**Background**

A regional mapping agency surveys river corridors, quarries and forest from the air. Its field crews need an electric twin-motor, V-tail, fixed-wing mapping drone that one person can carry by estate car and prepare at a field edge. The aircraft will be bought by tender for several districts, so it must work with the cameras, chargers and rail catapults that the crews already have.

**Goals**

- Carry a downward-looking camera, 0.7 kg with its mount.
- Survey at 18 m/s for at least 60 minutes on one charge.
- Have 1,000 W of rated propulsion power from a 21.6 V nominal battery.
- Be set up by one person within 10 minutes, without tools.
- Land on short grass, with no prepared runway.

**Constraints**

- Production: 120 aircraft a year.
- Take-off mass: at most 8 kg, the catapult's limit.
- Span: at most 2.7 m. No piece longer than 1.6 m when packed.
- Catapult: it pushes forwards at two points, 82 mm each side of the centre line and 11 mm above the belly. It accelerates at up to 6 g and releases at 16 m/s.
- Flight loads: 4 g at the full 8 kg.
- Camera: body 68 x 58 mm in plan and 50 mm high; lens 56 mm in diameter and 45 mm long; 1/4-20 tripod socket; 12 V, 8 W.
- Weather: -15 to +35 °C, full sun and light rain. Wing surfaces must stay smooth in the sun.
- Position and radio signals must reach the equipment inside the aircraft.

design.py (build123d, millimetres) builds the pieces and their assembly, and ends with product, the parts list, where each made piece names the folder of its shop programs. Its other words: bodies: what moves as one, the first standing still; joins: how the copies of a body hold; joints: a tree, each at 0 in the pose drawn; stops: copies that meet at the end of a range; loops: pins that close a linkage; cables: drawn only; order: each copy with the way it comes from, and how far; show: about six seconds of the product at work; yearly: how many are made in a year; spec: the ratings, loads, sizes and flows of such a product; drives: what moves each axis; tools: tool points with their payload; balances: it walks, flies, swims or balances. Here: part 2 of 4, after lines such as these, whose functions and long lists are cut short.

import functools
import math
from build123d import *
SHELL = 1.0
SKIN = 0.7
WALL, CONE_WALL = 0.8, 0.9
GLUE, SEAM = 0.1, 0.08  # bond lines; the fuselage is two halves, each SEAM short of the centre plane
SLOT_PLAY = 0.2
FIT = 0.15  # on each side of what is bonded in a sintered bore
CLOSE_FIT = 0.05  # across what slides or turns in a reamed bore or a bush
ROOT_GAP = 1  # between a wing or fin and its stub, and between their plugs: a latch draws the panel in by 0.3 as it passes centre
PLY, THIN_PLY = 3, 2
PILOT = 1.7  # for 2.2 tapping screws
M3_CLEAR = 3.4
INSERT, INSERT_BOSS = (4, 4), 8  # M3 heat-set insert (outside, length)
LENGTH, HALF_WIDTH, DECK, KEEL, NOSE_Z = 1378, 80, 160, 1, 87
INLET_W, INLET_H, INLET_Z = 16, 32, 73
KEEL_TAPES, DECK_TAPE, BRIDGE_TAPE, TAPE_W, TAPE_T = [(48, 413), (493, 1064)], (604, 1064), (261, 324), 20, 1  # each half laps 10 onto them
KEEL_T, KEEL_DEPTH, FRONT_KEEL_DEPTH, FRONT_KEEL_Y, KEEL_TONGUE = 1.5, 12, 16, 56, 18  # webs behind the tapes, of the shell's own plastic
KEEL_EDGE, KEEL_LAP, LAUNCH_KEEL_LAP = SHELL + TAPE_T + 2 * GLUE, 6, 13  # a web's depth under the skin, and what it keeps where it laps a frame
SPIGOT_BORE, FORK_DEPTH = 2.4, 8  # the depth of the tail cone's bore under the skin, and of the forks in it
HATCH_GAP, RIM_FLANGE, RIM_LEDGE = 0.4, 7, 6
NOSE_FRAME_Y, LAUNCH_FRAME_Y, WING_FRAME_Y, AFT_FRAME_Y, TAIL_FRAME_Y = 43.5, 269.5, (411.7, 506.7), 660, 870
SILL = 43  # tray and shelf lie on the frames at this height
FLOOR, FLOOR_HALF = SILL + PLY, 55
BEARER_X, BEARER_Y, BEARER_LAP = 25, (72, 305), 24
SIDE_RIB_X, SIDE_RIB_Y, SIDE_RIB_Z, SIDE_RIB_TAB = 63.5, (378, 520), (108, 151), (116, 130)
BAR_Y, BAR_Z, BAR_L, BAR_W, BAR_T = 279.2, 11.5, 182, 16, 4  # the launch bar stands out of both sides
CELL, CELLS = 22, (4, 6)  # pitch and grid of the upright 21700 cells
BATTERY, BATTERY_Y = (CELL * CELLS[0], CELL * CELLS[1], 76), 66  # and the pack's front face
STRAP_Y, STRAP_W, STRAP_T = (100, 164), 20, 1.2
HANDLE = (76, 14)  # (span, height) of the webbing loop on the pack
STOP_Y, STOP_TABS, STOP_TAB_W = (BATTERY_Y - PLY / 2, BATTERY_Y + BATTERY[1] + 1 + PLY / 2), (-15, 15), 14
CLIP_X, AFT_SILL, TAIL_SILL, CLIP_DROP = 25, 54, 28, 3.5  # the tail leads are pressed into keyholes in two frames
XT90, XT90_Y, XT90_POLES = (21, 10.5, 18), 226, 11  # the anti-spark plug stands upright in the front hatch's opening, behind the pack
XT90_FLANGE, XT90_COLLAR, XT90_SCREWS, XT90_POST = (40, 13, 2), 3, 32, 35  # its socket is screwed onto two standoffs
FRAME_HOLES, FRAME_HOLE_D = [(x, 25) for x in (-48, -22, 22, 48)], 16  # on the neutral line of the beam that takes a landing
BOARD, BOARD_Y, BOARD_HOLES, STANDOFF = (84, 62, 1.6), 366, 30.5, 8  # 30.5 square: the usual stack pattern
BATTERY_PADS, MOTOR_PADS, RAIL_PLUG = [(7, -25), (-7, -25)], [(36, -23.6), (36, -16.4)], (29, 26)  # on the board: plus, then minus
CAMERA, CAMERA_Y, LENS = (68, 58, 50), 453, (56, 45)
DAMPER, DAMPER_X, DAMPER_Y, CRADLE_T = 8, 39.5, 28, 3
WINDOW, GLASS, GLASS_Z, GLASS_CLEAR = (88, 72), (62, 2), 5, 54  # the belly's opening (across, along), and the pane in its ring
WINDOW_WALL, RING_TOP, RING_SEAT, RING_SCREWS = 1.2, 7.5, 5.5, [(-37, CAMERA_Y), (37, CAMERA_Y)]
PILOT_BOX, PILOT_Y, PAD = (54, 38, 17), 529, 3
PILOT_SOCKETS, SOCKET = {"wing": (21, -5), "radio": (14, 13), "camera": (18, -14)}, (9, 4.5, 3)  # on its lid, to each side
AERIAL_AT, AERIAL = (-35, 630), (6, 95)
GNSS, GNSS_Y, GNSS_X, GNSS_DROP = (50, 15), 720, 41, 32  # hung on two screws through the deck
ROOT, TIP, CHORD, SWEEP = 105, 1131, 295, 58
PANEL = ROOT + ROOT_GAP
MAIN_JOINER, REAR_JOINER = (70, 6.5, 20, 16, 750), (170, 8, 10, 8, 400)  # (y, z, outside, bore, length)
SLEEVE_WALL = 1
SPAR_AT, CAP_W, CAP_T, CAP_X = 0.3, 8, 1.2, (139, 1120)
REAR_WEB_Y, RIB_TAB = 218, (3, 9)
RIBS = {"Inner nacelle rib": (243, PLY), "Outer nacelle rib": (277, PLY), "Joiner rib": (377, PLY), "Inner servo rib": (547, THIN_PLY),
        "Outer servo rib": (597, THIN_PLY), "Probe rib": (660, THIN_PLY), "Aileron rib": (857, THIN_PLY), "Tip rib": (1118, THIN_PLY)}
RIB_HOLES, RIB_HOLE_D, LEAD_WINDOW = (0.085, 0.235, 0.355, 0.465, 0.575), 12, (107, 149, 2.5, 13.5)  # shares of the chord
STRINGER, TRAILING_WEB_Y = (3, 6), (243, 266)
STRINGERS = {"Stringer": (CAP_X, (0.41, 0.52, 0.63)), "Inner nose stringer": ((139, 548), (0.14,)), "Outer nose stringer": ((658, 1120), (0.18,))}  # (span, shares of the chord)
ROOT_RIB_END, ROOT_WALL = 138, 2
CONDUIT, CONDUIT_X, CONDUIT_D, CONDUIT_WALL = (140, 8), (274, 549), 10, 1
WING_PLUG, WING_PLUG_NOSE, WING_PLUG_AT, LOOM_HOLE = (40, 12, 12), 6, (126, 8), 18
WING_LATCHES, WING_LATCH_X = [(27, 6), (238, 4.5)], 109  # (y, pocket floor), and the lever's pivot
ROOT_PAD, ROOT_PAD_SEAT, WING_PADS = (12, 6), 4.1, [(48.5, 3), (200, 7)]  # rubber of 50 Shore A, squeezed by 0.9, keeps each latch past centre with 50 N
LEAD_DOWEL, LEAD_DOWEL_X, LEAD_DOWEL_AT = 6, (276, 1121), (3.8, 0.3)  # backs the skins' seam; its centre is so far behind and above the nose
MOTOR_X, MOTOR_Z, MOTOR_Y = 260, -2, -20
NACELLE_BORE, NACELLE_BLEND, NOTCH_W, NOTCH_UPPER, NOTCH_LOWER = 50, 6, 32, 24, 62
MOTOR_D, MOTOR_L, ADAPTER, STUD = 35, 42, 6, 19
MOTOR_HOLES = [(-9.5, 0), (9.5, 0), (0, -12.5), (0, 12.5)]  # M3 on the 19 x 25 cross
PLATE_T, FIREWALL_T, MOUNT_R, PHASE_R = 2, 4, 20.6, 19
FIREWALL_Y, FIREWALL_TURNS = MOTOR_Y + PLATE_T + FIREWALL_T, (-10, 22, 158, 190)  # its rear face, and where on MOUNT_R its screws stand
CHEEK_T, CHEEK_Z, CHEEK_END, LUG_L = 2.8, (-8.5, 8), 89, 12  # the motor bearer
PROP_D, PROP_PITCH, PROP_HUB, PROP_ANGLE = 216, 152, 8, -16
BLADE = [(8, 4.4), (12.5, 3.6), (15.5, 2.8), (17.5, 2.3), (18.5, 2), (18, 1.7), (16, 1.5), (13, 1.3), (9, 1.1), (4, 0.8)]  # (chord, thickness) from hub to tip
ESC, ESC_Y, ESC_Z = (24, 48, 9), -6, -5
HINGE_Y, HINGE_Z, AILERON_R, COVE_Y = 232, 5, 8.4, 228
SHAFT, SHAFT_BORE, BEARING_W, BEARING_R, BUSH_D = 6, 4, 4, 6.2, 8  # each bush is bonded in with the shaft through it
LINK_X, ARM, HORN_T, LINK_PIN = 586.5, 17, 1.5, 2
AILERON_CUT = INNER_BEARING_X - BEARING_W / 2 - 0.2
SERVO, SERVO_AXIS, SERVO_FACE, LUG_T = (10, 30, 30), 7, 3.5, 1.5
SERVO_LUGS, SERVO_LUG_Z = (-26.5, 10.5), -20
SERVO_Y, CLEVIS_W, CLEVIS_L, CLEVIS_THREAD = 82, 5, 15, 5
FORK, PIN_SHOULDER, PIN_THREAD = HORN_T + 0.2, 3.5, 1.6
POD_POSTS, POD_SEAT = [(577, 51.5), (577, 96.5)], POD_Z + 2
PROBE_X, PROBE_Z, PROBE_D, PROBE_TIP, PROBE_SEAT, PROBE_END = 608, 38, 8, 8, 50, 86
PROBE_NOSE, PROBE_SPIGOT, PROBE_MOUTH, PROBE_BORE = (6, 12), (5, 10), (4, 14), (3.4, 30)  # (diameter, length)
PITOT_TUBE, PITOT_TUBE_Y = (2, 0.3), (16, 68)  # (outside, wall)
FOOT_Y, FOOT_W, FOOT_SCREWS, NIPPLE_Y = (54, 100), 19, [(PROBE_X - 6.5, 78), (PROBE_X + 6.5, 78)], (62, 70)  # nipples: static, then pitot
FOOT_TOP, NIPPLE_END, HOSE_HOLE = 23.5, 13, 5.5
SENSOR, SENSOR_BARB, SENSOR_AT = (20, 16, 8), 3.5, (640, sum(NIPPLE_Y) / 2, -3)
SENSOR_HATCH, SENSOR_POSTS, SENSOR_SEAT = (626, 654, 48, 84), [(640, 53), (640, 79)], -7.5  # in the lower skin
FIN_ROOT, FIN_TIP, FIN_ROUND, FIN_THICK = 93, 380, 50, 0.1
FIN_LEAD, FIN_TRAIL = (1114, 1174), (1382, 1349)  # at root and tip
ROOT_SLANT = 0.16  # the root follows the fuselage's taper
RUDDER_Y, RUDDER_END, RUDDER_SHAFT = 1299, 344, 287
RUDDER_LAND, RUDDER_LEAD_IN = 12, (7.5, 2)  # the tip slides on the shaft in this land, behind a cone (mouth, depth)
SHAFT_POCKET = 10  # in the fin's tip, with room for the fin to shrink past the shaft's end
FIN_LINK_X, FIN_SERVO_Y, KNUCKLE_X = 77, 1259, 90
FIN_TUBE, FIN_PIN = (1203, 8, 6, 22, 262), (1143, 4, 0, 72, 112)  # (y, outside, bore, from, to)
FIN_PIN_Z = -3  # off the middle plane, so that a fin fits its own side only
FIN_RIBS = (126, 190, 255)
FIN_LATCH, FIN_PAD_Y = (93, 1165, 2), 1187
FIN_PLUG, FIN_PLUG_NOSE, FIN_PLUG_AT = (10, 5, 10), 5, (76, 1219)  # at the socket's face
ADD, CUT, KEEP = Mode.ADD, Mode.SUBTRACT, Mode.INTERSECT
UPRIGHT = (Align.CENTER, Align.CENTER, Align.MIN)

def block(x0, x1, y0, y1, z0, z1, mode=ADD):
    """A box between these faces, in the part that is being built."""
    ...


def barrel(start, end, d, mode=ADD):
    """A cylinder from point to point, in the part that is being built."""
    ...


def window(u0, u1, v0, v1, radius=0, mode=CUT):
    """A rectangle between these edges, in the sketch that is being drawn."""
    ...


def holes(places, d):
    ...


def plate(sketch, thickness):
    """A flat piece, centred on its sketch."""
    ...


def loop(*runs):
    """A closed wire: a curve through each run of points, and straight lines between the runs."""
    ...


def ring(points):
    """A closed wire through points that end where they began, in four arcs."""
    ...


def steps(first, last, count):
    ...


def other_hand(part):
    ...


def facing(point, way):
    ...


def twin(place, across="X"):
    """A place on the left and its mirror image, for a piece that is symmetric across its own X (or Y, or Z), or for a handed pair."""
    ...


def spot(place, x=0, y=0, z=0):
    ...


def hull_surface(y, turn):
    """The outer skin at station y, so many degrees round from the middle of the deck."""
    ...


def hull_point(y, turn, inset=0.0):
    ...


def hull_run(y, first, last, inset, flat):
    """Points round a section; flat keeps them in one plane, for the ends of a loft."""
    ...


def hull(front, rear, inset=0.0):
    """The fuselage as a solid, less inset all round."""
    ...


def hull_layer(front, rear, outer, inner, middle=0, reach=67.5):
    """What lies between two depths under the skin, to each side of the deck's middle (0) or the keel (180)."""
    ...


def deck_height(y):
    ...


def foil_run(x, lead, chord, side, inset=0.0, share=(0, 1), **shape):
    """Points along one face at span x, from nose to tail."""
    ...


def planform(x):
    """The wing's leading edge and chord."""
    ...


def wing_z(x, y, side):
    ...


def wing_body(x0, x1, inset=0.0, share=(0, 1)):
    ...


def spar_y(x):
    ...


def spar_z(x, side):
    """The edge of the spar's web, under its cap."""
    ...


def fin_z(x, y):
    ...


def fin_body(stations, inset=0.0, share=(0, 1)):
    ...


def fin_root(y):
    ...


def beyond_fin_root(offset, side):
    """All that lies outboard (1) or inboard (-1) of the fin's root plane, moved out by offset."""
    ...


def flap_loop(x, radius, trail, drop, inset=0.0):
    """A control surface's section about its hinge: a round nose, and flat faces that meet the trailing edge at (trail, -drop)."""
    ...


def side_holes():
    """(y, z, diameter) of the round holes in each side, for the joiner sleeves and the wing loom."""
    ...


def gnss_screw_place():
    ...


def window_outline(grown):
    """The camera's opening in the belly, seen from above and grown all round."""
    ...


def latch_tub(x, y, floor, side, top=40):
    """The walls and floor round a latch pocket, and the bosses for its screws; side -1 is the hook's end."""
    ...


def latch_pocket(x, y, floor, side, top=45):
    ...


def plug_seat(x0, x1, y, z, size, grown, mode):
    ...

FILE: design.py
def make_probe_pylon():
    with BuildPart() as pylon:
        with BuildSketch(Plane.XY.offset(12)):
            window(PROBE_X - FOOT_W / 2, PROBE_X + FOOT_W / 2, *FOOT_Y, 7, ADD)
        extrude(amount=FOOT_TOP + 3 - 12)
        add(wing_body(PROBE_X - 20, PROBE_X + 20, -2.2), mode=KEEP)
        with BuildSketch(Plane.XY.offset(12)):
            window(PROBE_X - 2.5, PROBE_X + 2.5, FOOT_Y[0] + 2, PROBE_END - 3, 2.4, ADD)
        extrude(amount=PROBE_Z - 12)
        for z, half, spare in ((FOOT_TOP - 5, 7.5, 0.5), (FOOT_TOP + 2, 4, 1.3), (PROBE_Z - 6, 2.3, 2.3)):  # the blade blends into its foot
            with BuildSketch(Plane.XY.offset(z)):
                window(PROBE_X - half, PROBE_X + half, FOOT_Y[0] + spare, PROBE_END + 3.5 - 3 * spare, half - 0.1, ADD)
        loft()
        barrel((PROBE_X, PROBE_SEAT, PROBE_Z), (PROBE_X, PROBE_END, PROBE_Z), PROBE_D)
        fillet(pylon.edges().filter_by(GeomType.CIRCLE).filter_by(lambda e: abs(e.center().Y - PROBE_END) < 0.01), 2.5)
        for x, y in FOOT_SCREWS:
            barrel((x, y, FOOT_TOP), (x, y, FOOT_TOP + 7), 4.6, CUT)
            barrel((x, y, 10), (x, y, FOOT_TOP + 1), 2.4, CUT)
        add(wing_body(PROBE_X - 20, PROBE_X + 20, -0.05), mode=CUT)
        for y in NIPPLE_Y:
            barrel((PROBE_X, y, NIPPLE_END), (PROBE_X, y, FOOT_TOP), 3.2)  # nipple for a hose of 2.5 bore
            barrel((PROBE_X, y, 8), (PROBE_X, y, PROBE_Z), 1.5, CUT)
        for end, d in ((PROBE_SEAT + PROBE_SPIGOT[1] + 0.5, PROBE_SPIGOT[0] + 2 * FIT), (NIPPLE_Y[0] + 1.5, PROBE_BORE[0]),  # the probe's socket, the static chamber,
                       (PITOT_TUBE_Y[1] + GLUE, PITOT_TUBE[0] + 2 * FIT), (NIPPLE_Y[1] + 1.5, 1.7)):  # the tube's socket, the pitot passage
            barrel((PROBE_X, PROBE_SEAT - 1, PROBE_Z), (PROBE_X, end, PROBE_Z), d, CUT)
    return pylon.part


def propeller():
    """8.5 x 6 inch, two blades along x; it pulls toward +z when it turns anticlockwise."""
    sections = []
    for turn, (chord, thick) in zip(steps(0.05, math.pi / 2 - 0.2, 9), BLADE):
        radius = math.sin(turn) / math.cos(0.2) * PROP_D / 2
        pitch = min(math.atan(PROP_PITCH / (2 * math.pi * radius)), math.radians(42))
        sections.append(Wire([Edge.make_ellipse(chord / 2, thick / 2, Plane((radius, 0, PROP_HUB / 2), (0, math.cos(pitch), math.sin(pitch)), (1, 0, 0)))]))
    with BuildPart() as prop:
        Cylinder(7.5, PROP_HUB, align=UPRIGHT)
        with PolarLocations(0, 2):
            add(Solid.make_loft(sections))
        Cylinder(3.025, 3 * PROP_HUB, mode=CUT)
    return prop.part


def make_left_propeller():
    return propeller()


def make_right_propeller():
    return other_hand(propeller())


# Tail

FIN_BEND = FIN_TIP - FIN_ROUND
RUDDER_BUSH_X = (KNUCKLE_X, RUDDER_END + 0.8 + BEARING_W / 2)
COVER = (FIN_LINK_X + 2.5, FIN_LINK_X + SERVO_FACE + SERVO[2] + 1, FIN_SERVO_Y + SERVO_LUGS[0] - 4.5, FIN_SERVO_Y + SERVO_LUGS[1] + 4.5)
FIN_SERVO_SCREWS = [(FIN_LINK_X - SERVO_LUG_Z, FIN_SERVO_Y + y) for y in SERVO_LUGS]


def rudder_radius(x):
    inner, outer = fin_z(FIN_ROOT, RUDDER_Y), fin_z(FIN_TIP - FIN_ROUND, RUDDER_Y)
    return inner + (outer - inner) * (x - FIN_ROOT) / (FIN_TIP - FIN_ROUND - FIN_ROOT) - 0.1


def fin_pad_place():
    """On the floor of the pad's seat, square to the slanted root."""
    return facing((fin_root(FIN_PAD_Y) + ROOT_GAP, FIN_PAD_Y, 0), (-1, -ROOT_SLANT, 0)) * Pos(0, 0, -ROOT_PAD_SEAT)


def pad_seat(place, mode):
    """The boss (ADD) or the pocket (CUT) for a root pad, with room for it to bulge."""
    low, d = (-2, ROOT_PAD[0] + 4.4) if mode == ADD else (0, ROOT_PAD[0] + 2)
    barrel(spot(place, z=low), spot(place, z=ROOT_PAD[1]), d, mode)


def cove(grown, ahead, end):
    """The room for the ruddervator: a cone about its nose, and all behind it."""
    with BuildPart() as room:
        add(Solid.make_loft([Wire.make_circle(rudder_radius(x) + grown, Plane((x, RUDDER_Y, 0), (0, 1, 0), (1, 0, 0))) for x in steps(30, end, 8)]))
        block(30, end, RUDDER_Y - ahead, 1420, -20, 20)
    return room.part


@functools.cache
def make_left_fin():
    tube_y, tube_d, _, _, tube_to = FIN_TUBE
    pin_y, pin_d, _, _, pin_to = FIN_PIN
    plug_x, plug_y = FIN_PLUG_AT[0] + ROOT_GAP, FIN_PLUG_AT[1]
    with BuildPart() as inside:
        add(beyond_fin_root(ROOT_GAP + ROOT_WALL, -1))
        add(cove(0.8 + WALL, 5.5, RUDDER_END + 1.7))
        for x in FIN_RIBS:
            block(x - 0.5, x + 0.5, 1100, RUDDER_Y, -20, 20)
            barrel((x - 3, tube_y, 0), ((tube_to if x == FIN_RIBS[-1] else x) + 2, tube_y, 0), tube_d + 2.4)  # the last is the socket for the tube's end
            for y in (1178, 1230, 1250, 1270):
                barrel((x - 1, y, 0), (x + 1, y, 0), fin_z(x, y), CUT)
        latch_tub(*FIN_LATCH, 1, 20)
        pad_seat(fin_pad_place(), ADD)
        barrel((60, tube_y, 0), (fin_root(tube_y) + 16, tube_y, 0), tube_d + 3)
        barrel((60, pin_y, FIN_PIN_Z), (pin_to + 1.5, pin_y, FIN_PIN_Z), pin_d + 3)
        plug_seat(60, plug_x + FIN_PLUG[2] + 2.5, plug_y, 0, FIN_PLUG, 1.2, ADD)
        for x, y in FIN_SERVO_SCREWS:
            barrel((x, y, LUG_T / 2), (x, y, 20), 6.4)
        barrel((RUDDER_END, RUDDER_Y, 0), (RUDDER_END + SHAFT_POCKET + 2, RUDDER_Y, 0), 14)
    room = fin_body((41, FIN_BEND), WALL, (0.01, 0.9)) + fin_body(steps(FIN_BEND, FIN_TIP - 10, 5), WALL, (0.01, 0.9))
    with BuildPart() as fin:
        add(fin_body((40, FIN_BEND)))
        add(fin_body([FIN_BEND + (FIN_ROUND - 0.5) * math.sin(turn) for turn in steps(0, 1.45, 8)]))
        add(beyond_fin_root(ROOT_GAP, -1), mode=CUT)
        add(room - inside.part, mode=CUT)
        add(cove(0.8, 4.5, RUDDER_END + 0.7), mode=CUT)
        with BuildSketch(Plane.YZ.offset(KNUCKLE_X)):
            with Locations((RUDDER_Y, 0)):
                Circle(BEARING_R)
            window(RUDDER_Y - rudder_radius(KNUCKLE_X) - 1.3, RUDDER_Y, -3, 3, mode=ADD)
        extrude(amount=BEARING_W / 2, both=True)
        barrel((60, RUDDER_Y, 0), (RUDDER_BUSH_X[1] + BEARING_W / 2, RUDDER_Y, 0), BUSH_D + 2 * FIT, CUT)
        barrel((RUDDER_END, RUDDER_Y, 0), (RUDDER_END + SHAFT_POCKET, RUDDER_Y, 0), SHAFT + 0.8, CUT)
        latch_pocket(*FIN_LATCH, 1, 20)
        pad_seat(fin_pad_place(), CUT)
        barrel((60, tube_y, 0), (tube_to, tube_y, 0), tube_d + 2 * FIT, CUT)
        barrel((60, pin_y, FIN_PIN_Z), (pin_to, pin_y, FIN_PIN_Z), pin_d + 2 * FIT, CUT)
        plug_seat(60, plug_x + FIN_PLUG[2] + 1, plug_y, 0, FIN_PLUG, FIT, CUT)
        plug_seat(plug_x, plug_x + FIN_PLUG[2] + 4, plug_y, 0, FIN_PLUG, -0.7, CUT)
        block(*COVER, -20, -6, CUT)
        block(FIN_LINK_X - 3, FIN_LINK_X + 3, FIN_SERVO_Y - 9, FIN_SERVO_Y + 9, -20, 5, CUT)  # the arm swings here
        block(FIN_LINK_X - 1.5, FIN_LINK_X + 1.5, RUDDER_Y - 11, RUDDER_Y, -20, -5, CUT)  # and the horn here
        for x, y in FIN_SERVO_SCREWS:
            barrel((x, y, 0), (x, y, 8), PILOT, CUT)
    return fin.part


def make_right_fin():
    return other_hand(make_left_fin())


@functools.cache
def make_left_servo_cover():
    """Lies flush in the fin's outer face; its two screws hold the servo too."""
    x0, x1, y0, y1 = COVER
    with BuildPart() as cover:
        block(x0 + 0.8, x1 - 0.3, y0 + 0.3, y1 - 0.3, -20, -6)
        add(fin_body((60, 130), 1.2, (0.012, 0.9)), mode=CUT)
        for x, y in FIN_SERVO_SCREWS:
            barrel((x, y, -19), (x, y, -LUG_T / 2), 6.6)
            barrel((x, y, -21), (x, y, -3), 4.6, CUT)
            barrel((x, y, -4), (x, y, 0), 2.4, CUT)
        add(fin_body((60, 130)), mode=KEEP)
    return cover.part


def make_right_servo_cover():
    return other_hand(make_left_servo_cover())


@functools.cache
def ruddervator(stock):
    """Bonded to its shaft at the root only, so that it shrinks and grows with the fin. With stock, the tip's bore is so much smaller."""
    def blade(x0, x1, inset):
        trail = [FIN_TRAIL[0] + (FIN_TRAIL[1] - FIN_TRAIL[0]) * (x - FIN_ROOT) / (FIN_TIP - FIN_ROOT) - RUDDER_Y for x in (x0, x1)]
        return Solid.make_loft([flap_loop(x, rudder_radius(x), t, 0, inset) for x, t in zip((x0, x1), trail)], ruled=True).moved(Pos(0, RUDDER_Y, 0))

    gap, land = BEARING_W / 2 + 0.5, RUDDER_END - RUDDER_LAND
    mouth, lead_in = RUDDER_LEAD_IN
    bore = SHAFT + CLOSE_FIT - stock
    with BuildPart() as inside:
        add(beyond_fin_root(2.5, -1))
        block(40, KNUCKLE_X + gap + 1.5, RUDDER_Y - 20, RUDDER_Y + BEARING_R + 2, -20, 20)
        barrel((land, RUDDER_Y, 0), (RUDDER_END, RUDDER_Y, 0), 14)
        block(FIN_LINK_X - 2, FIN_LINK_X + 2, RUDDER_Y, RUDDER_Y + 28, -20, 20)
        for x in steps(KNUCKLE_X, RUDDER_END, 4)[1:-1]:
            block(x - 0.5, x + 0.5, RUDDER_Y - 20, 1420, -20, 20)
    with BuildPart() as rudder:
        add(blade(40, RUDDER_END, 0))
        add(beyond_fin_root(1.2, -1), mode=CUT)
        add(blade(41, RUDDER_END - 2, WALL) - inside.part, mode=CUT)
        block(KNUCKLE_X - gap, KNUCKLE_X + gap, RUDDER_Y - 20, RUDDER_Y + BEARING_R + 0.7, -20, 20, CUT)
        block(FIN_LINK_X - HORN_T / 2 - GLUE, FIN_LINK_X + HORN_T / 2 + GLUE, RUDDER_Y - 20, RUDDER_Y + 26, -20, 20, CUT)
        barrel((40, RUDDER_Y, 0), (land, RUDDER_Y, 0), SHAFT + 2 * FIT, CUT)
        barrel((land, RUDDER_Y, 0), (RUDDER_END + 1, RUDDER_Y, 0), bore, CUT)  # reamed, and left dry
        with Locations(facing((land, RUDDER_Y, 0), (1, 0, 0))):
            Cone(mouth / 2, (SHAFT + CLOSE_FIT) / 2, lead_in, align=UPRIGHT, mode=CUT)
        barrel((FIN_LINK_X + 4, RUDDER_Y + 13, 0), (RUDDER_END + 1, RUDDER_Y + 13, 0), 4.5, CUT)  # lets the powder out
        barrel((40, RUDDER_Y + 40, 0), (FIN_LINK_X, RUDDER_Y + 40, 0), 5, CUT)
    return rudder.part


def make_left_ruddervator():
    return ruddervator(0)


def make_right_ruddervator():
    return other_hand(make_left_ruddervator())


# The fuselage's plywood skeleton and fittings

def frame_outline(y):
    """Fits the shell at the frame's smaller face."""
    station = y - PLY / 2 - (0.6 if y < 100 else 0) if y < 500 else y + PLY / 2
    return Face(ring([Vector(p.X, p.Z) for p in hull_run(station, -180, 180, SHELL + GLUE, True)]))


def keel_lap(y, turn):
    """The height at which a frame and the keel (180) or the spine (0) meet in their half lap."""
    return hull_point(y, turn, KEEL_EDGE + (LAUNCH_KEEL_LAP if y == LAUNCH_FRAME_Y else KEEL_LAP)).Z


def tape_notches(y):
    """Room for the seam tapes, which lets water run to the drains too, and slots for the keel and the spine."""
    half, deep, slot = TAPE_W / 2 + 1, KEEL_EDGE + 0.6, (KEEL_T + SLOT_PLAY) / 2
    window(-half, half, -10, hull_surface(y, 180).Z + deep)
    window(-slot, slot, -10, keel_lap(y, 180))
    if y > DECK_TAPE[0] or BRIDGE_TAPE[0] < y < BRIDGE_TAPE[1]:
        window(-half, half, deck_height(y) - deep, DECK + 10)
    if y > DECK_TAPE[0]:
        window(-slot, slot, keel_lap(y, 0), DECK + 10)


def seam_web(front, rear, turn, depth, frames, tongue=0):
    """Backs a seam tape, spaces the frames, and halves the flat of the belly (180) or deck (0). Its tongue carries the tail cone."""
    def run(y0, y1, inset):
        return [Vector(p.Y, p.Z) for y in steps(y0, y1, max(round((y1 - y0) / 15), 2)) for p in [hull_point(y, turn, inset)]]

    step = [run(rear, rear + tongue, SPIGOT_BORE + GLUE)] if tongue else []
    with BuildSketch(Plane.YZ) as web:
        add(Face(loop(run(front, rear, KEEL_EDGE), *step, run(front, rear + tongue, KEEL_EDGE + depth)[::-1])))
        for y in frames:
            window(y - (PLY + SLOT_PLAY) / 2, y + (PLY + SLOT_PLAY) / 2, *sorted((keel_lap(y, turn), NOSE_Z)))
        if front < BAR_Y:
            window(0, BAR_Y, SILL - GLUE, NOSE_Z)  # its nose lies under the tray
            with Locations((BAR_Y, BAR_Z)):
                Rectangle(BAR_W + SLOT_PLAY, BAR_T + SLOT_PLAY, mode=CUT)
    return plate(web.sketch, KEEL_T)


def make_front_keel():
    return seam_web(FRONT_KEEL_Y, KEEL_TAPES[0][1], 180, FRONT_KEEL_DEPTH, (LAUNCH_FRAME_Y, WING_FRAME_Y[0]))


def make_rear_keel():
    return seam_web(*KEEL_TAPES[1], 180, KEEL_DEPTH, (WING_FRAME_Y[1], AFT_FRAME_Y, TAIL_FRAME_Y), KEEL_TONGUE)


def make_spine():
    return seam_web(*DECK_TAPE, 0, KEEL_DEPTH, (AFT_FRAME_Y, TAIL_FRAME_Y), KEEL_TONGUE)


def lead_clips(sill):
    """Keyholes in a window's sill; the slit is narrower than the tail lead."""
    for x in (-CLIP_X, CLIP_X):
        holes([(x, sill - CLIP_DROP)], 3)
        window(x - 0.9, x + 0.9, sill - CLIP_DROP, sill + 1)


def tab_slot(half):
    window(-half - SLOT_PLAY / 2, half + SLOT_PLAY / 2, SILL, FLOOR + SLOT_PLAY)


def make_nose_frame():
    with BuildSketch(Plane.XZ) as frame:
        add(frame_outline(NOSE_FRAME_Y))
        with Locations((0, INLET_Z)):
            SlotOverall(INLET_H, INLET_W, rotation=90, mode=CUT)
        for x0 in (-46, 16):
            window(x0, x0 + 30, 56, 112, 12)
        tab_slot(10)
    return plate(frame.sketch, PLY)


def make_launch_frame():
    """The launch bar bears on it from behind."""
    with BuildSketch(Plane.XZ) as frame:
        add(frame_outline(LAUNCH_FRAME_Y))
        window(-FLOOR_HALF - 1, FLOOR_HALF + 1, SILL, 140, 1)
        for x in (-BEARER_X, BEARER_X):
            window(x - (THIN_PLY + SLOT_PLAY) / 2, x + (THIN_PLY + SLOT_PLAY) / 2, -5, BEARER_LAP)
        holes([(-46, 28), (46, 28)], FRAME_HOLE_D)
        tape_notches(LAUNCH_FRAME_Y)
    return plate(frame.sketch, PLY)


def make_wing_frame():
    """One stands behind each joiner sleeve."""
    inner = SIDE_RIB_X - PLY / 2
    with BuildSketch(Plane.XZ) as frame:
        add(frame_outline(WING_FRAME_Y[0]))
        window(-100, 100, SIDE_RIB_Z[0], 200)
        window(-inner, inner, 100, 146, mode=ADD)
        window(-inner - PLY, inner + PLY, *SIDE_RIB_TAB, mode=ADD)
        window(-FLOOR_HALF - 1, FLOOR_HALF + 1, SILL, 98, 1)
        holes(FRAME_HOLES, FRAME_HOLE_D)
        window(-46, 46, 108, 122, 6)
        tape_notches(WING_FRAME_Y[0])
    return plate(frame.sketch, PLY)


def make_aft_frame():
    with BuildSketch(Plane.XZ) as frame:
        add(frame_outline(AFT_FRAME_Y))
        window(-65, 65, AFT_SILL, 142, 22)
        holes(FRAME_HOLES, FRAME_HOLE_D)
        tab_slot(15)
        tape_notches(AFT_FRAME_Y)
        lead_clips(AFT_SILL)
    return plate(frame.sketch, PLY)


def make_tail_frame():
    with BuildSketch(Plane.XZ) as frame:
        add(frame_outline(TAIL_FRAME_Y))
        window(-62, 62, TAIL_SILL, 136, 28)
        tape_notches(TAIL_FRAME_Y)
        lead_clips(TAIL_SILL)
    return plate(frame.sketch, PLY)


def make_tray_bearer():
    """Stands on the belly; the launch bar passes through it."""
    front, rear = BEARER_Y
    belly = [min((hull_point(y, turn, SHELL + GLUE) for turn in steps(150, 180, 60)), key=lambda p: abs(p.X - BEARER_X - THIN_PLY / 2)) for y in steps(front, rear, 10)]
    keel = [Vector(p.Y, p.Z) for p in belly]
    with BuildSketch(Plane.YZ) as bearer:
        add(Face(loop(keel, [Vector(keel[-1].X, SILL)], [Vector(keel[0].X, SILL)])))
        window(LAUNCH_FRAME_Y - (PLY + SLOT_PLAY) / 2, LAUNCH_FRAME_Y + (PLY + SLOT_PLAY) / 2, BEARER_LAP, SILL + 5)
        for y in STRAP_Y:
            window(y - STRAP_W / 2 - 1, y + STRAP_W / 2 + 1, SILL - 2, SILL + 5)
        with Locations((BAR_Y, BAR_Z)):
            Rectangle(BAR_W + SLOT_PLAY, BAR_T + SLOT_PLAY, mode=CUT)
        holes([(144, 26), (205, 24), (238, 24)], 18)
    return plate(bearer.sketch, THIN_PLY)


def stack_holes():
    return [(x * BOARD_HOLES / 2, BOARD_Y + y * BOARD_HOLES / 2) for x in (-1, 1) for y in (-1, 1)]


def socket_posts():
    return [(side * XT90_SCREWS / 2, XT90_Y) for side in (-1, 1)]


def damper_places():
    return [(x * DAMPER_X, CAMERA_Y + y * DAMPER_Y) for x in (-1, 1) for y in (-1, 1)]


def make_battery_tray():
    front, rear = NOSE_FRAME_Y + PLY / 2, WING_FRAME_Y[0] - GLUE
    with BuildSketch() as tray:
        Polygon((-24, front), (24, front), (FLOOR_HALF, 80), (FLOOR_HALF, rear), (-FLOOR_HALF, rear), (-FLOOR_HALF, 80), align=None)
        window(-10, 10, front - PLY, front + 1, mode=ADD)
        with Locations(*[(side * (BATTERY[0] + STRAP_T) / 2, y) for side in (-1, 1) for y in STRAP_Y]):
            Rectangle(3, STRAP_W + 1, mode=CUT)
        with Locations(*[(x, y) for x in STOP_TABS for y in STOP_Y]):
            Rectangle(STOP_TAB_W + SLOT_PLAY, PLY + SLOT_PLAY, mode=CUT)
        for y0, y1 in ((80, 128), (138, 186), (240, 262), (282, 334)):
            window(-16, 16, y0, y1, 10)
        for x0 in (-48, 33):
            window(x0, x0 + 15, 208, 258, 7)
            window(x0, x0 + 15, 282, 396, 7)
        holes(stack_holes() + socket_posts(), M3_CLEAR)
    return plate(tray.sketch, PLY)


def make_battery_stop():
    """One takes the pack's weight in a landing, and one at the launch."""
    with BuildSketch(Plane.XZ) as stop:
        window(-30, 30, FLOOR, FLOOR + 14, mode=ADD)
        fillet(stop.vertices().group_by(Axis.Y)[-1], 5)
        for x in STOP_TABS:
            window(x - STOP_TAB_W / 2, x + STOP_TAB_W / 2, SILL, FLOOR + 1, mode=ADD)
    return plate(stop.sketch, PLY)


def make_avionics_shelf():
    """Carries the camera's dampers, the autopilot and the radios."""
    rear = AFT_FRAME_Y - PLY / 2
    with BuildSketch() as shelf:
        window(-FLOOR_HALF, FLOOR_HALF, WING_FRAME_Y[0] + GLUE, rear, mode=ADD)
        window(-15, 15, rear - 1, rear + PLY, mode=ADD)
        holes([(0, CAMERA_Y)], LENS[0] + 8)
        holes(damper_places(), M3_CLEAR)
        holes([AERIAL_AT], AERIAL[0] + SLOT_PLAY)
        window(-22, 44, 600, 646, 12)
    return plate(shelf.sketch, PLY)


def make_side_rib():
    """Hangs the wing frames on the joiner sleeves."""
    with BuildSketch(Plane.YZ) as rib:
        window(*SIDE_RIB_Y, *SIDE_RIB_Z, 5, ADD)
        for y, z, d in side_holes():
            holes([(y, z)], d)
        for y in WING_FRAME_Y:
            window(y - (PLY + SLOT_PLAY) / 2, y + (PLY + SLOT_PLAY) / 2, SIDE_RIB_TAB[0] - SLOT_PLAY / 2, SIDE_RIB_TAB[1] + SLOT_PLAY / 2)
    return plate(rib.sketch, PLY)


def make_launch_bar():
    """The catapult's carriage pushes on its two ends."""
    with BuildSketch() as bar:
        RectangleRounded(BAR_L, BAR_W, 3)
    return plate(bar.sketch, BAR_T)


def make_window_rim():
    """Its spigot fills the belly's opening and its flange is bonded inside; the window ring is screwed into it from below."""
    with BuildPart() as flange:
        add(hull_layer(CAMERA_Y - 45, CAMERA_Y + 45, SHELL + GLUE, SHELL + GLUE + WINDOW_WALL, 180, 45))
        extrude(window_outline(3), amount=20, mode=KEEP)
    with BuildPart() as rim:
        extrude(window_outline(-FIT), amount=RING_TOP + WINDOW_WALL)
        add(hull(CAMERA_Y - 60, CAMERA_Y + 60), mode=KEEP)
        add(flange.part)
        extrude(window_outline(-FIT - WINDOW_WALL), amount=RING_TOP, mode=CUT)
        barrel((0, CAMERA_Y, 0), (0, CAMERA_Y, 20), LENS[0] + 4, CUT)
        for x, y in RING_SCREWS:
            barrel((x, y, RING_TOP), (x, y, RING_TOP + INSERT[1] + 3), INSERT_BOSS)
            barrel((x, y, RING_TOP), (x, y, RING_TOP + INSERT[1] + 1.5), INSERT[0], CUT)
    return rim.part


def make_window_ring():
    """Flush with the belly; it comes out with its pane on two screws. Its mouth slopes, so that it rides over soil."""
    with BuildPart() as bezel:
        extrude(window_outline(-3 * FIT - WINDOW_WALL), amount=RING_TOP)
        add(hull(CAMERA_Y - 60, CAMERA_Y + 60), mode=KEEP)
        with Locations((0, CAMERA_Y, 0)):
            Cone(GLASS_CLEAR / 2 + GLASS_Z - 1, GLASS_CLEAR / 2, GLASS_Z - 1, align=UPRIGHT, mode=CUT)
        barrel((0, CAMERA_Y, 0), (0, CAMERA_Y, 20), GLASS_CLEAR, CUT)
        barrel((0, CAMERA_Y, GLASS_Z), (0, CAMERA_Y, 20), GLASS[0] + 2, CUT)
        for x, y in RING_SCREWS:
            barrel((x, y, 0), (x, y, RING_SEAT), 6.4, CUT)
            barrel((x, y, 0), (x, y, 20), M3_CLEAR, CUT)
    return bezel.part


def make_camera_cradle():
    """z = 0 is its underside; the lens hangs through it."""
    back = CAMERA[1] / 2
    with BuildPart() as cradle:
        with BuildSketch():
            RectangleRounded(2 * DAMPER_X + 9, 2 * DAMPER_Y + 12, 4)
            Circle(LENS[0] / 2 + 0.5, mode=CUT)
            holes([(x, y - CAMERA_Y) for x, y in damper_places()], M3_CLEAR)
        extrude(amount=CRADLE_T)
        with BuildSketch(Plane.XZ.offset(-back)):
            Polygon((-24, 1), (24, 1), (11, 40), (-11, 40), align=None)
            holes([(0, CRADLE_T + CAMERA[2] / 2)], 6.6)  # for the 1/4-20 tripod screw
        extrude(amount=-3)
        for x in (-14, 14):
            with BuildSketch(Plane.YZ.offset(x)):
                Polygon((back + 1, 1), (back + 5, 1), (back + 5, 4), (back + 3, 26), (back + 1, 26), align=None)
            extrude(amount=1, both=True)
    return cradle.part


def make_receiver_bracket():
    """Hangs the satellite receiver under the deck."""
    floor = deck_height(GNSS_Y) - GNSS_DROP
    with BuildPart() as bracket:
        with BuildSketch(Plane.XY.offset(floor - 2)):
            with Locations((0, GNSS_Y)):
                SlotOverall(2 * GNSS_X + 10, 14)
                Circle(GNSS[0] / 2 - 3)
                Circle(10, mode=CUT)
        extrude(amount=2)
        for x in (-GNSS_X, GNSS_X):
            barrel((x, GNSS_Y, floor - 1), (x, GNSS_Y, DECK), 9)
        for place in twin(gnss_screw_place()):
            with Locations(place * Pos(0, 0, -SHELL - GLUE)):
                Box(16, 16, 10, align=UPRIGHT, mode=CUT)
                Cylinder(INSERT[0] / 2, 16, mode=CUT)
    return bracket.part


def make_power_board():
    with BuildPart() as board:
        with BuildSketch():
            RectangleRounded(*BOARD[:2], 3)
            holes([(x, y - BOARD_Y) for x, y in stack_holes()], 3.2)
            holes(BATTERY_PADS, 4.4)  # for 10 AWG
        extrude(amount=BOARD[2])
    return board.part


# The wing's skeleton and fittings

def rib_outline(x, lead, chord):
    upper, lower = ([Vector(p.Y, p.Z) for p in foil_run(x, lead, chord, side, SKIN + GLUE, (0, 0.9))] for side in (1, -1))
    upper[0] = lower[0] = Vector(lead + SKIN + GLUE, 0)
    return Face(loop(lower, upper[::-1]))


def stringer_seat(x, share, side):
    """Where a stringer meets the upper (1) or lower (-1) skin at span x: the middle of its outer face, and the way into the wing."""
    skin, seat = (foil_run(x, *planform(x), side, inset, (share, 1))[0] for inset in (0, SKIN + GLUE))
    return seat, (seat - skin).normalized()


def stringer_places(name):
    """z runs along a stringer, and y into the wing; those under the upper skin come first."""
    (x0, x1), shares = STRINGERS[name]
    seats = [(*stringer_seat(x0, share, side), stringer_seat(x1, share, side)[0]) for side in (1, -1) for share in shares]
    return [Plane(start, x_dir=inward.cross(end - start), z_dir=end - start).location for start, inward, end in seats]


def stringer_notches(x, play):
    for (x0, x1), shares in STRINGERS.values():
        for seat, inward in [stringer_seat(x, share, side) for share in shares for side in (1, -1) if x0 < x < x1]:
            with Locations(Pos(seat.Y, seat.Z) * Rot(0, 0, math.degrees(math.atan2(inward.Z, inward.Y)))):
                Rectangle(2 * STRINGER[1] + play, STRINGER[0] + 2 * play, mode=CUT)


def stringer(name):
    x0, x1 = STRINGERS[name][0]
    with BuildPart() as stick:
        block(-STRINGER[0] / 2, STRINGER[0] / 2, 0, STRINGER[1], 0, x1 - x0)
    return stick.part


def make_stringer():
    return stringer("Stringer")


def make_inner_nose_stringer():
    return stringer("Inner nose stringer")


def make_outer_nose_stringer():
    return stringer("Outer nose stringer")

def rib(name):
    """Half-lapped over the spar's web, tabbed into the rear web, and notched for the stringers."""
    x, thickness = RIBS[name]
    lead, chord = planform(x + thickness / 2)
    spar, end = spar_y(x), REAR_WEB_Y - THIN_PLY / 2
    ways = [(y, z, d + 2 * SLEEVE_WALL) for y, z, d, _, length in (MAIN_JOINER, REAR_JOINER) if x < sleeve_end(length)]
    if CONDUIT_X[0] < x < SENSOR_AT[0]:
        ways.append((*CONDUIT, CONDUIT_D))
    with BuildSketch(Plane.YZ) as outline:
        add(rib_outline(x, lead, chord))
        window(end, CHORD, -30, 40)
        window(end - 1, end + THIN_PLY, *RIB_TAB, mode=ADD)
        window(spar - CAP_W / 2 - 0.2, spar + CAP_W / 2 + 0.2, spar_z(x, 1), 40)
        window(spar - CAP_W / 2 - 0.2, spar + CAP_W / 2 + 0.2, -30, spar_z(x, -1))
        window(spar - PLY / 2 - 0.15, spar + PLY / 2 + 0.15, -30, spar_lap(x))
        if x > LEAD_DOWEL_X[0]:
            _, y, z = dowel_centre(x)
            window(-10, y, -30, 40)
            holes([(y, z)], LEAD_DOWEL + SLOT_PLAY)
        stringer_notches(x, SLOT_PLAY)
        for y, z, d in ways:
            holes([(y, z)], d + SLOT_PLAY)
        if x < MOTOR_X:
            window(*LEAD_WINDOW, 5)
        for y in [lead + share * chord for share in RIB_HOLES if x > MOTOR_X + NOTCH_W]:
            upper, lower = wing_z(x, y, 1), wing_z(x, y, -1)
            if upper - lower > RIB_HOLE_D + 11 and all(abs(y - other) > (d + RIB_HOLE_D) / 2 + 5 for other, _, d in ways):
                holes([(y, (upper + lower) / 2)], RIB_HOLE_D)
    return plate(outline.sketch, thickness)


def dowel_centre(x):
    return Vector(x, planform(x)[0] + LEAD_DOWEL_AT[0], LEAD_DOWEL_AT[1])


def make_leading_dowel():
    with BuildPart() as dowel:
        Cylinder(LEAD_DOWEL / 2, LEAD_DOWEL_X[1] - LEAD_DOWEL_X[0], align=UPRIGHT)
    return dowel.part


def sleeve_end(joiner_length):
    """A wing's sleeve ends just beyond the first rib past its joiner."""
    return min(x + thickness for x, thickness in RIBS.values() if x > joiner_length / 2)


def spar_lap(x):
    return (spar_z(x, 1) + spar_z(x, -1)) / 2


def make_inner_nacelle_rib():
    return rib("Inner nacelle rib")


def make_outer_nacelle_rib():
    return rib("Outer nacelle rib")


def make_joiner_rib():
    return rib("Joiner rib")


def make_inner_servo_rib():
    return rib("Inner servo rib")


def make_outer_servo_rib():
    return rib("Outer servo rib")


def make_probe_rib():
    return rib("Probe rib")


def make_aileron_rib():
    return rib("Aileron rib")


def make_tip_rib():
    return rib("Tip rib")


SPAR_WAY = Vector(TIP - ROOT, spar_y(TIP) - spar_y(ROOT), 0).normalized()


def make_spar_web():
    """Its y runs along the spar from the wing joint."""
    def along(x):
        return (x - ROOT) / SPAR_WAY.X

    x0, x1 = PANEL + ROOT_WALL + GLUE, CAP_X[1] + 1.5
    with BuildSketch(Plane.YZ) as web:
        Polygon(*[(along(x), spar_z(x, side)) for x, side in ((x0, -1), (x1, -1), (x1, 1), (x0, 1))], align=None)
        for x, thickness in RIBS.values():
            window(along(x) - thickness / 2 - 0.15, along(x) + thickness / 2 + 0.15, spar_lap(x), 40)
        window(along(MOTOR_X - 9), along(MOTOR_X + 9), -4.5, 6, 3)  # motor leads
        for x in (555.5, 626, 692, 750, 810, 900, 955, 1010, 1065):  # the first two pass the servo's and the sensor's leads
            with Locations((along(x + 6), spar_lap(x))):
                SlotOverall(14 if x < 600 else 32, 11, mode=CUT)
    return plate(web.sketch, PLY)


def web_outline(y, end):
    """Fills the wing's depth at y, from the root rib outward; its y is the span."""
    stations = steps(ROOT_RIB_END + GLUE, end, 6)
    lower, upper = ([Vector(x, wing_z(x, y + THIN_PLY / 2, side) - side * (SKIN + GLUE)) for x in stations] for side in (-1, 1))
    return Face(loop(lower, upper[::-1]))


def make_rear_web():
    """The aileron's bearings are bonded to it."""
    with BuildSketch(Plane.YZ) as web:
        add(web_outline(REAR_WEB_Y, TIP))
        for x, thickness in RIBS.values():
            window(x - (thickness + SLOT_PLAY) / 2, x + (thickness + SLOT_PLAY) / 2, RIB_TAB[0] - GLUE, RIB_TAB[1] + GLUE)
    return plate(web.sketch, THIN_PLY)


def trailing_web(y):
    """Ties the two skins of the fixed trailing edge together."""
    with BuildSketch(Plane.YZ) as web:
        add(web_outline(y, AILERON_CUT))
    return plate(web.sketch, THIN_PLY)


def make_deep_trailing_web():
    return trailing_web(TRAILING_WEB_Y[0])


def make_shallow_trailing_web():
    return trailing_web(TRAILING_WEB_Y[1])


def wing_pad_places():
    return [facing((PANEL + ROOT_PAD_SEAT, y, z), (-1, 0, 0)) for y, z in WING_PADS]


def make_root_pad():
    with BuildPart() as pad:
        Cylinder(ROOT_PAD[0] / 2, ROOT_PAD[1])
    return pad.part


@functools.cache
def make_left_root_rib():
    """Closes the wing's root, and holds the latches, the pads, the plug, the sleeves and the spar's end."""
    with BuildPart() as inside:
        block(ROOT - 5, PANEL + ROOT_WALL, -10, CHORD, -30, 40)
        for y, floor in WING_LATCHES:
            latch_tub(WING_LATCH_X, y, floor, 1)
        for y, z, d, *_ in (MAIN_JOINER, REAR_JOINER):
            barrel((ROOT, y, z), (ROOT + 16, y, z), d + 2 * SLEEVE_WALL + 3.4)
        plug_seat(ROOT, PANEL + WING_PLUG[2] + 1.5, *WING_PLUG_AT, WING_PLUG, 1.5, ADD)
        block(ROOT, ROOT + 14, spar_y(ROOT) - 3, spar_y(ROOT) + 3.6, -30, 40)
        for place in wing_pad_places():
            pad_seat(place, ADD)
    with BuildPart() as root:
        add(wing_body(PANEL, ROOT_RIB_END, SKIN + GLUE, (0, 0.96)))
        add(wing_body(ROOT - 1, ROOT_RIB_END + 1, SKIN + GLUE + WALL, (0.002, 0.9)) - inside.part, mode=CUT)
        for y, floor in WING_LATCHES:
            latch_pocket(WING_LATCH_X, y, floor, 1)
        for y, z, d, *_ in (MAIN_JOINER, REAR_JOINER):
            barrel((ROOT - 1, y, z), (ROOT + 17, y, z), d + 2 * SLEEVE_WALL + 2 * FIT, CUT)
        plug_seat(ROOT - 1, PANEL + WING_PLUG[2], *WING_PLUG_AT, WING_PLUG, FIT, CUT)
        plug_seat(ROOT, ROOT + 16, *WING_PLUG_AT, WING_PLUG, -1.5, CUT)
        with Locations(spar_place()):
            block(-PLY / 2 - FIT, PLY / 2 + FIT, PANEL + ROOT_WALL - ROOT, 16, spar_z(ROOT, -1) - FIT, spar_z(ROOT, 1) + FIT, CUT)
        for place in wing_pad_places():
            pad_seat(place, CUT)
    return root.part


def make_right_root_rib():
    return other_hand(make_left_root_rib())


def spar_place():
    return Plane((ROOT, spar_y(ROOT), 0), x_dir=SPAR_WAY.cross(Vector(0, 0, 1)), z_dir=(0, 0, 1)).location


def cap_place(side):
    start, end = (Vector(x, spar_y(x), spar_z(x, side) + side * (GLUE + CAP_T) / 2) for x in CAP_X)
    across = SPAR_WAY.cross(Vector(0, 0, 1))
    return Plane(start, x_dir=across, z_dir=across.cross(end - start)).location


def bearing_arm():
    """From the hinge forward to a foot on the rear web."""
    foot = REAR_WEB_Y + THIN_PLY / 2 + GLUE - HINGE_Y
    with BuildSketch(Plane.YZ) as arm:
        Circle(BEARING_R)
        window(foot, 0, -BEARING_R, BEARING_R, mode=ADD)
    return arm.sketch, foot


def make_aileron_bearing():
    arm, foot = bearing_arm()
    with BuildPart() as bearing:
        extrude(arm, amount=BEARING_W / 2, both=True)
        block(-3, 3, foot, foot + 3.5, -7.5, 8.5)
        barrel((-5, 0, 0), (5, 0, 0), BUSH_D + 2 * FIT, CUT)
    return bearing.part


def make_trailing_rib():
    """The aileron's inner bearing, which also closes the fixed trailing edge."""
    arm, foot = bearing_arm()
    with BuildPart() as end:
        extrude(Face(flap_loop(-BEARING_W / 2, AILERON_R, CHORD - HINGE_Y, HINGE_Z)), amount=BEARING_W, dir=(1, 0, 0))
        extrude(arm, amount=BEARING_W / 2, both=True)
        block(-BEARING_W / 2, BEARING_W / 2, foot, foot + 3.5, -7.5, 8.5)
        barrel((-5, 0, 0), (5, 0, 0), BUSH_D + 2 * FIT, CUT)
    return end.part


def make_horn():
    """Bonded to its surface, round the shaft; its arm points to -z."""
    with BuildSketch(Plane.YZ) as horn:
        Polygon((-5.5, 3.5), (22, 1.5), (22, -4), (7, -7), (3, -ARM - 3), (-3, -ARM - 3), (-5.5, -3), align=None)
        Circle(5.5)
        fillet(horn.vertices().filter_by(lambda v: v.Y < -5 or v.X > 20), 2.2)
        holes([(0, 0)], SHAFT + FIT)
        holes([(0, -ARM)], LINK_PIN + 0.05)
    return plate(horn.sketch, HORN_T)


SERVO_SCREWS = [(LINK_X + SERVO_LUG_Z, SERVO_Y + y) for y in SERVO_LUGS]
SERVO_BAY = Vector((RIBS["Inner servo rib"][0] + RIBS["Outer servo rib"][0]) / 2, sum(y for _, y in POD_POSTS) / 2, 0)


def make_servo_frame():
    """Bonded between two ribs; the servo and the pod are screwed to it from below. Turned half round, it fits the right wing."""
    half = (RIBS["Outer servo rib"][0] - RIBS["Inner servo rib"][0] - THIN_PLY) / 2 - GLUE
    roof = SERVO[0] / 2 + 0.3
    with BuildPart() as frame:
        block(-half, half, -27, 27, -6, 12)
        block(-half + 1.2, half - 1.2, -28, 28, -7, roof, CUT)
        block(-half + 1.2, half - 1.2, -28, 28, roof + 1.5, 15, CUT)
        for places, low, depth in ((SERVO_SCREWS, LUG_T / 2, 7), (POD_POSTS, POD_SEAT + 1, 7)):
            for x, y in places:
                x, y = x - SERVO_BAY.X, y - SERVO_BAY.Y
                barrel((x, y, low), (x, y, roof + 4), 6.2)
                barrel((x, y, low - 1), (x, y, low + depth), PILOT, CUT)
        barrel((-6, 0, 0), (-6, 0, 10), 18, CUT)
    return frame.part


def make_probe_hard_point():
    """Bonded under the upper skin; takes the pylon's screws from above, and the sensor cover's from below."""
    x = SENSOR_AT[0]
    with BuildPart() as point:
        block(PROBE_X - 9.5, x + SENSOR[0] / 2, SENSOR_HATCH[2], 90, 10, 30)
        add(wing_body(PROBE_X - 20, x + 20, 2.4, (0.01, 0.6)), mode=CUT)
        for px, py in FOOT_SCREWS:
            barrel((px, py, 15), (px, py, 30), 5.8)
        for px, py in SENSOR_POSTS:
            barrel((px, py, SENSOR_SEAT + 1), (px, py, 29), 6.2)
            barrel((px, py, SENSOR_SEAT), (px, py, SENSOR_SEAT + 8), PILOT, CUT)
        add(wing_body(PROBE_X - 20, x + 20, SKIN + GLUE, (0, 0.7)), mode=KEEP)
        for px, py in FOOT_SCREWS:
            barrel((px, py, 14), (px, py, 30), PILOT, CUT)
        for y in NIPPLE_Y:
            barrel((PROBE_X, y, 5), (PROBE_X, y, 30), HOSE_HOLE, CUT)
    return point.part


def make_sensor_cover():
    """Lies flush in the lower skin, and comes away with the pressure sensor on it."""
    x0, x1, y0, y1 = SENSOR_HATCH
    x, y, z = SENSOR_AT
    with BuildPart() as cover:
        with BuildSketch():
            window(x0 + HATCH_GAP, x1 - HATCH_GAP, y0 + HATCH_GAP, y1 - HATCH_GAP, 2, ADD)
        extrude(amount=-20)
        add(wing_body(x0 - 10, x1 + 10, 1.2, (0.01, 0.6)), mode=CUT)
        block(x - SENSOR[0] / 2, x + SENSOR[0] / 2, y - SENSOR[1] / 2 + 1, y + SENSOR[1] / 2 - 1, -19, z - SENSOR[2] / 2)
        for px, py in SENSOR_POSTS:
            barrel((px, py, -19), (px, py, SENSOR_SEAT + 1), 6.8)
            barrel((px, py, -21), (px, py, SENSOR_SEAT), 4.6, CUT)
            barrel((px, py, -19), (px, py, 0), 2.4, CUT)
        add(wing_body(x0 - 10, x1 + 10), mode=KEEP)
    return cover.part


MOUNT_HOLES, FIREWALL_HOLES = ([(MOUNT_R * math.cos(math.radians(turn)), MOUNT_R * math.sin(math.radians(turn))) for turn in turns]
                               for turns in (range(45, 360, 90), FIREWALL_TURNS))


def make_motor_bearer():
    """Two cheeks, threaded on the main sleeve and bonded flat to the nacelle ribs, carry the firewall on four inserts, and the controller between them. x = 0 is the motor's axis."""
    x, thickness = RIBS["Outer nacelle rib"]
    outer = x - thickness / 2 - GLUE - MOTOR_X
    inner = outer - CHEEK_T
    with BuildSketch(Plane.YZ) as cheek:
        add(rib_outline(x, *planform(x)))
        window(CHEEK_END, CHORD, -30, 40)
        window(FIREWALL_Y, 40, *CHEEK_Z, mode=ADD)
        stringer_notches(MOTOR_X, 1)
        holes([MAIN_JOINER[:2]], MAIN_JOINER[2] + 2 * SLEEVE_WALL + 2 * FIT)
    with BuildPart() as bearer:
        extrude(cheek.sketch, amount=outer, both=True)
        for u, v in FIREWALL_HOLES:
            barrel((u, FIREWALL_Y, MOTOR_Z + v), (u, FIREWALL_Y + LUG_L, MOTOR_Z + v), INSERT_BOSS)
        block(-MOUNT_R + 1, MOUNT_R - 1, FIREWALL_Y, FIREWALL_Y + LUG_L, CHEEK_Z[0] + 0.5, CHEEK_Z[1] + 0.5)
        block(-inner, inner, FIREWALL_Y - 1, CHEEK_END + 1, -30, 40, CUT)
        block(-inner, inner, ESC_Y - 2, ESC_Y + ESC[1] - 8, ESC_Z - 1.6, ESC_Z)
        for u, v in FIREWALL_HOLES:
            barrel((u, FIREWALL_Y, MOTOR_Z + v), (u, FIREWALL_Y + INSERT[1] + 2, MOTOR_Z + v), INSERT[0], CUT)
    return bearer.part


def make_firewall():
    """Screwed to the bearer and tapped for the motor plate; it lies free in the nacelle's bore. Air and the motor's leads pass through its slot."""
    with BuildSketch() as wall:
        Circle(NACELLE_BORE / 2 - FIT)
        Circle(15.5, mode=CUT)
        RectangleRounded(17, 42, 5, mode=CUT)
        holes(MOUNT_HOLES, 3)  # M3
        holes(FIREWALL_HOLES, M3_CLEAR)
    return plate(wall.sketch, FIREWALL_T)


def make_motor_plate():
    with BuildSketch() as cross:
        Circle(16.5)
        for turn in (45, 135):
            SlotCenterToCenter(2 * MOUNT_R, 7.6, rotation=turn)
        fillet(cross.vertices().filter_by(lambda v: math.hypot(v.X, v.Y) < 17), 2)
        holes(MOUNT_HOLES + MOTOR_HOLES, M3_CLEAR)
        Circle(5, mode=CUT)
    return plate(cross.sketch, PLATE_T)



def tube(outside, bore, length, stop=None):
    """Along z from 0; with stop, a bonded plug ends the bore there."""
    with BuildPart() as stock:
        Cylinder(outside / 2, length, align=UPRIGHT)
        chamfer(stock.edges().filter_by(GeomType.CIRCLE), 0.3)
        if bore:
            Cylinder(bore / 2, length, align=UPRIGHT, mode=CUT)
        if stop:
            barrel((0, 0, stop), (0, 0, stop + 2), bore + 0.5)
    return stock.part


def sleeve(joiner, in_wing):
    _, _, d, _, length = joiner
    return tube(d + 2 * SLEEVE_WALL, d + 0.1, *((sleeve_end(length) - PANEL, length / 2 + 0.5 - PANEL) if in_wing else (2 * ROOT,)))


def make_conduit():
    with BuildPart() as conduit:
        with BuildSketch():
            Circle(CONDUIT_D / 2)
            Circle(CONDUIT_D / 2 - CONDUIT_WALL, mode=CUT)
        extrude(amount=CONDUIT_X[1] - CONDUIT_X[0])
    return conduit.part


def brick(size, radius=2):
    """A cased unit that stands on z = 0."""
    with BuildPart() as case:
        with BuildSketch():
            RectangleRounded(*size[:2], radius)
        extrude(amount=size[2])
    return case.part


def cased_unit(size, *sockets):
    """With keyed sockets on its lid."""
    with BuildPart() as unit:
        add(brick(size))
        chamfer(unit.edges().group_by(Axis.Z)[-1], 0.8)
        for x, y in sockets:
            with Locations((x, y, size[2])):
                Box(*SOCKET, align=UPRIGHT)
                block(-1.5, 1.5, 0, SOCKET[1] / 2 + 0.8, 0, SOCKET[2])
    return unit.part


def make_autopilot():
    return cased_unit(PILOT_BOX, *[(side * x, y) for x, y in PILOT_SOCKETS.values() for side in (1, -1)])


def make_motor_controller():
    with BuildPart() as controller:
        add(brick(ESC))
        with Locations((0, 0, ESC[2])):
            with GridLocations(3, 0, 7, 1):
                Box(1.6, ESC[1] - 12, 4, mode=CUT)  # heat sink
    return controller.part


def make_battery():
    """The cells and their protection board in a sealed sleeve; the handle's webbing runs round it under an outer one."""
    span, high = HANDLE
    with BuildPart() as pack:
        with BuildSketch():
            Rectangle(BATTERY[0] - 8, BATTERY[1] - CELL)
            Rectangle(BATTERY[0] - CELL, BATTERY[1] - 8)
            with GridLocations(CELL, CELL, *CELLS):
                Circle(CELL / 2 - 0.01)
        extrude(amount=BATTERY[2] - 4)
        with Locations((0, 0, BATTERY[2] - 4)):
            add(brick((*BATTERY[:2], 4), CELL / 2))
        with BuildSketch(Plane.XZ):
            with Locations((0, BATTERY[2])):
                SlotOverall(span, 2 * high)
                SlotOverall(span - 2 * STRAP_T, 2 * (high - STRAP_T), mode=CUT)
        extrude(amount=STRAP_W / 2, both=True)
    return pack.part


def make_autopilot_pad():
    with BuildPart() as pad:
        with BuildSketch():
            RectangleRounded(PILOT_BOX[0] - 4, PILOT_BOX[1] - 4, 3)
        extrude(amount=PAD / 2, both=True)
    return pad.part


def screw(d, length, head, high, socket):
    """Its origin is under the head, and the shank points to -z."""
    with BuildPart() as fastener:
        Cylinder(head / 2, high, align=UPRIGHT)
        fillet(fastener.edges().group_by(Axis.Z)[-1], high * (0.12 if high >= d else 0.55))
        barrel((0, 0, -length), (0, 0, 0), d)
        chamfer(fastener.edges().group_by(Axis.Z)[0], d * 0.12)
        with BuildSketch(Plane.XY.offset(high)):
            if socket:
                RegularPolygon(socket / 2, 6, major_radius=False)
            else:
                for turn in (0, 90):
                    Rectangle(head * 0.55, head * 0.13, rotation=turn)
        extrude(amount=-high * 0.55, mode=CUT)
    return fastener.part


def nut(d, flats, high, collar=0):
    with BuildPart() as hexagon:
        with BuildSketch():
            RegularPolygon(flats / 2, 6, major_radius=False)
        extrude(amount=high)
        if collar:
            Cylinder(flats / 2 - 0.4, high + collar, align=UPRIGHT)
        Cylinder(d / 2, 4 * high, mode=CUT)
    return hexagon.part


def washer(bore, outside, z0, z1):
    with BuildPart() as disc:
        barrel((0, 0, z0), (0, 0, z1), outside)
        if bore:
            barrel((0, 0, z0), (0, 0, z1), bore, CUT)
    return disc.part


def pin(d, length):
    with BuildPart() as dowel:
        Cylinder(d / 2, length, align=UPRIGHT)
        chamfer(dowel.edges().filter_by(GeomType.CIRCLE), d / 10)
    return dowel.part


def make_motor_stator():
    with BuildPart() as stator:
        Cylinder(MOTOR_D / 2 - 1, 5, align=UPRIGHT)
        block(-5, 5, 15, PHASE_R + 2, 0.5, 4.5)  # the leads leave here
        Cylinder(6, MOTOR_L - 6, align=UPRIGHT)  # tube with two shielded ball bearings
        with BuildSketch(Plane.XY.offset(9)):
            Circle(14)
            with PolarLocations(11.5, 12):
                Rectangle(7, 1.2, mode=CUT)  # between the coils
        extrude(amount=24)
        for x, y in MOTOR_HOLES:
            barrel((x, y, 0), (x, y, 5), 3, CUT)
        Cylinder(2.55, 3 * MOTOR_L, mode=CUT)
    return stator.part


def make_motor_bell():
    """With its shaft, and the propeller's seat and M6 stud."""
    with BuildPart() as bell:
        barrel((0, 0, 5.5), (0, 0, MOTOR_L), MOTOR_D)
        chamfer(bell.edges().group_by(Axis.Z)[-1], 2)
        barrel((0, 0, 5), (0, 0, MOTOR_L - 3), 28.6, CUT)
        for turn in range(0, 180, 45):
            with Locations(Pos(0, 0, MOTOR_L - 4.6) * Rot(0, 0, turn + 22.5)):
                Box(2 * MOTOR_D, 8, 2.8, mode=CUT)  # air slots
        barrel((0, 0, 1), (0, 0, MOTOR_L - 1), 5)
        barrel((0, 0, MOTOR_L), (0, 0, MOTOR_L + ADAPTER), 14)
        barrel((0, 0, MOTOR_L), (0, 0, MOTOR_L + ADAPTER + STUD), 6)
        chamfer(bell.edges().group_by(Axis.Z)[-1], 0.6)
    return bell.part


def make_servo_case():
    """z is the output's axis, and z = 0 the middle of its arm."""
    thick, long, high = SERVO
    with BuildPart() as case:
        block(-thick / 2, thick / 2, SERVO_AXIS - long, SERVO_AXIS, -SERVO_FACE - high, -SERVO_FACE)
        fillet(case.edges().filter_by(Axis.Z), 1)
        with BuildSketch(Plane.YZ):
            with Locations((sum(SERVO_LUGS) / 2, SERVO_LUG_Z)):
                SlotCenterToCenter(SERVO_LUGS[1] - SERVO_LUGS[0], 6.4)
            holes([(y, SERVO_LUG_Z) for y in SERVO_LUGS], 2.4)
        extrude(amount=LUG_T / 2, both=True)
        barrel((0, 0, -SERVO_FACE - 5), (0, 0, 0), 5.96, CUT)
    return case.part


def make_servo_arm():
    """The 25-tooth output with its arm, which points along y."""
    with BuildPart() as arm:
        with BuildSketch():
            Polygon((-4, 0), (4, 0), (2.5, ARM), (-2.5, ARM), align=None)
            with Locations((0, ARM)):
                Circle(2.5)
            holes([(0, ARM)], LINK_PIN + 0.05)
        extrude(amount=HORN_T / 2, both=True)
        barrel((0, 0, 0.4 - SERVO_FACE), (0, 0, HORN_T / 2), 8.4)
        barrel((0, 0, -SERVO_FACE - 4.8), (0, 0, 0), 5.9)
        barrel((0, 0, 0), (0, 0, 1.8), 4)
    return arm.part


def make_clevis():
    """Its shoulder screw goes in from +x and tightens on the far cheek; the rod's M2 thread lies along y."""
    with BuildPart() as clevis:
        with BuildSketch(Plane.YZ):
            Circle(2)
            window(0, CLEVIS_L - CLEVIS_THREAD - 1, -2, 2, mode=ADD)
            Circle(PIN_THREAD / 2, mode=CUT)
        extrude(amount=CLEVIS_W / 2, both=True)
        barrel((0, 0, 0), (CLEVIS_W, 0, 0), LINK_PIN + 0.05, CUT)
        barrel((0, 8, 0), (0, CLEVIS_L, 0), 3.8)
        block(-FORK / 2, FORK / 2, -3, 7.5, -3, 3, CUT)
        barrel((0, 7, 0), (0, CLEVIS_L, 0), 2, CUT)
    return clevis.part


def make_clevis_screw():
    with BuildPart() as pivot:
        add(screw(PIN_THREAD, PIN_SHOULDER + (CLEVIS_W - FORK) / 2, 3.5, 1.6, 1.5))
        barrel((0, 0, -PIN_SHOULDER), (0, 0, 0), LINK_PIN)
    return pivot.part
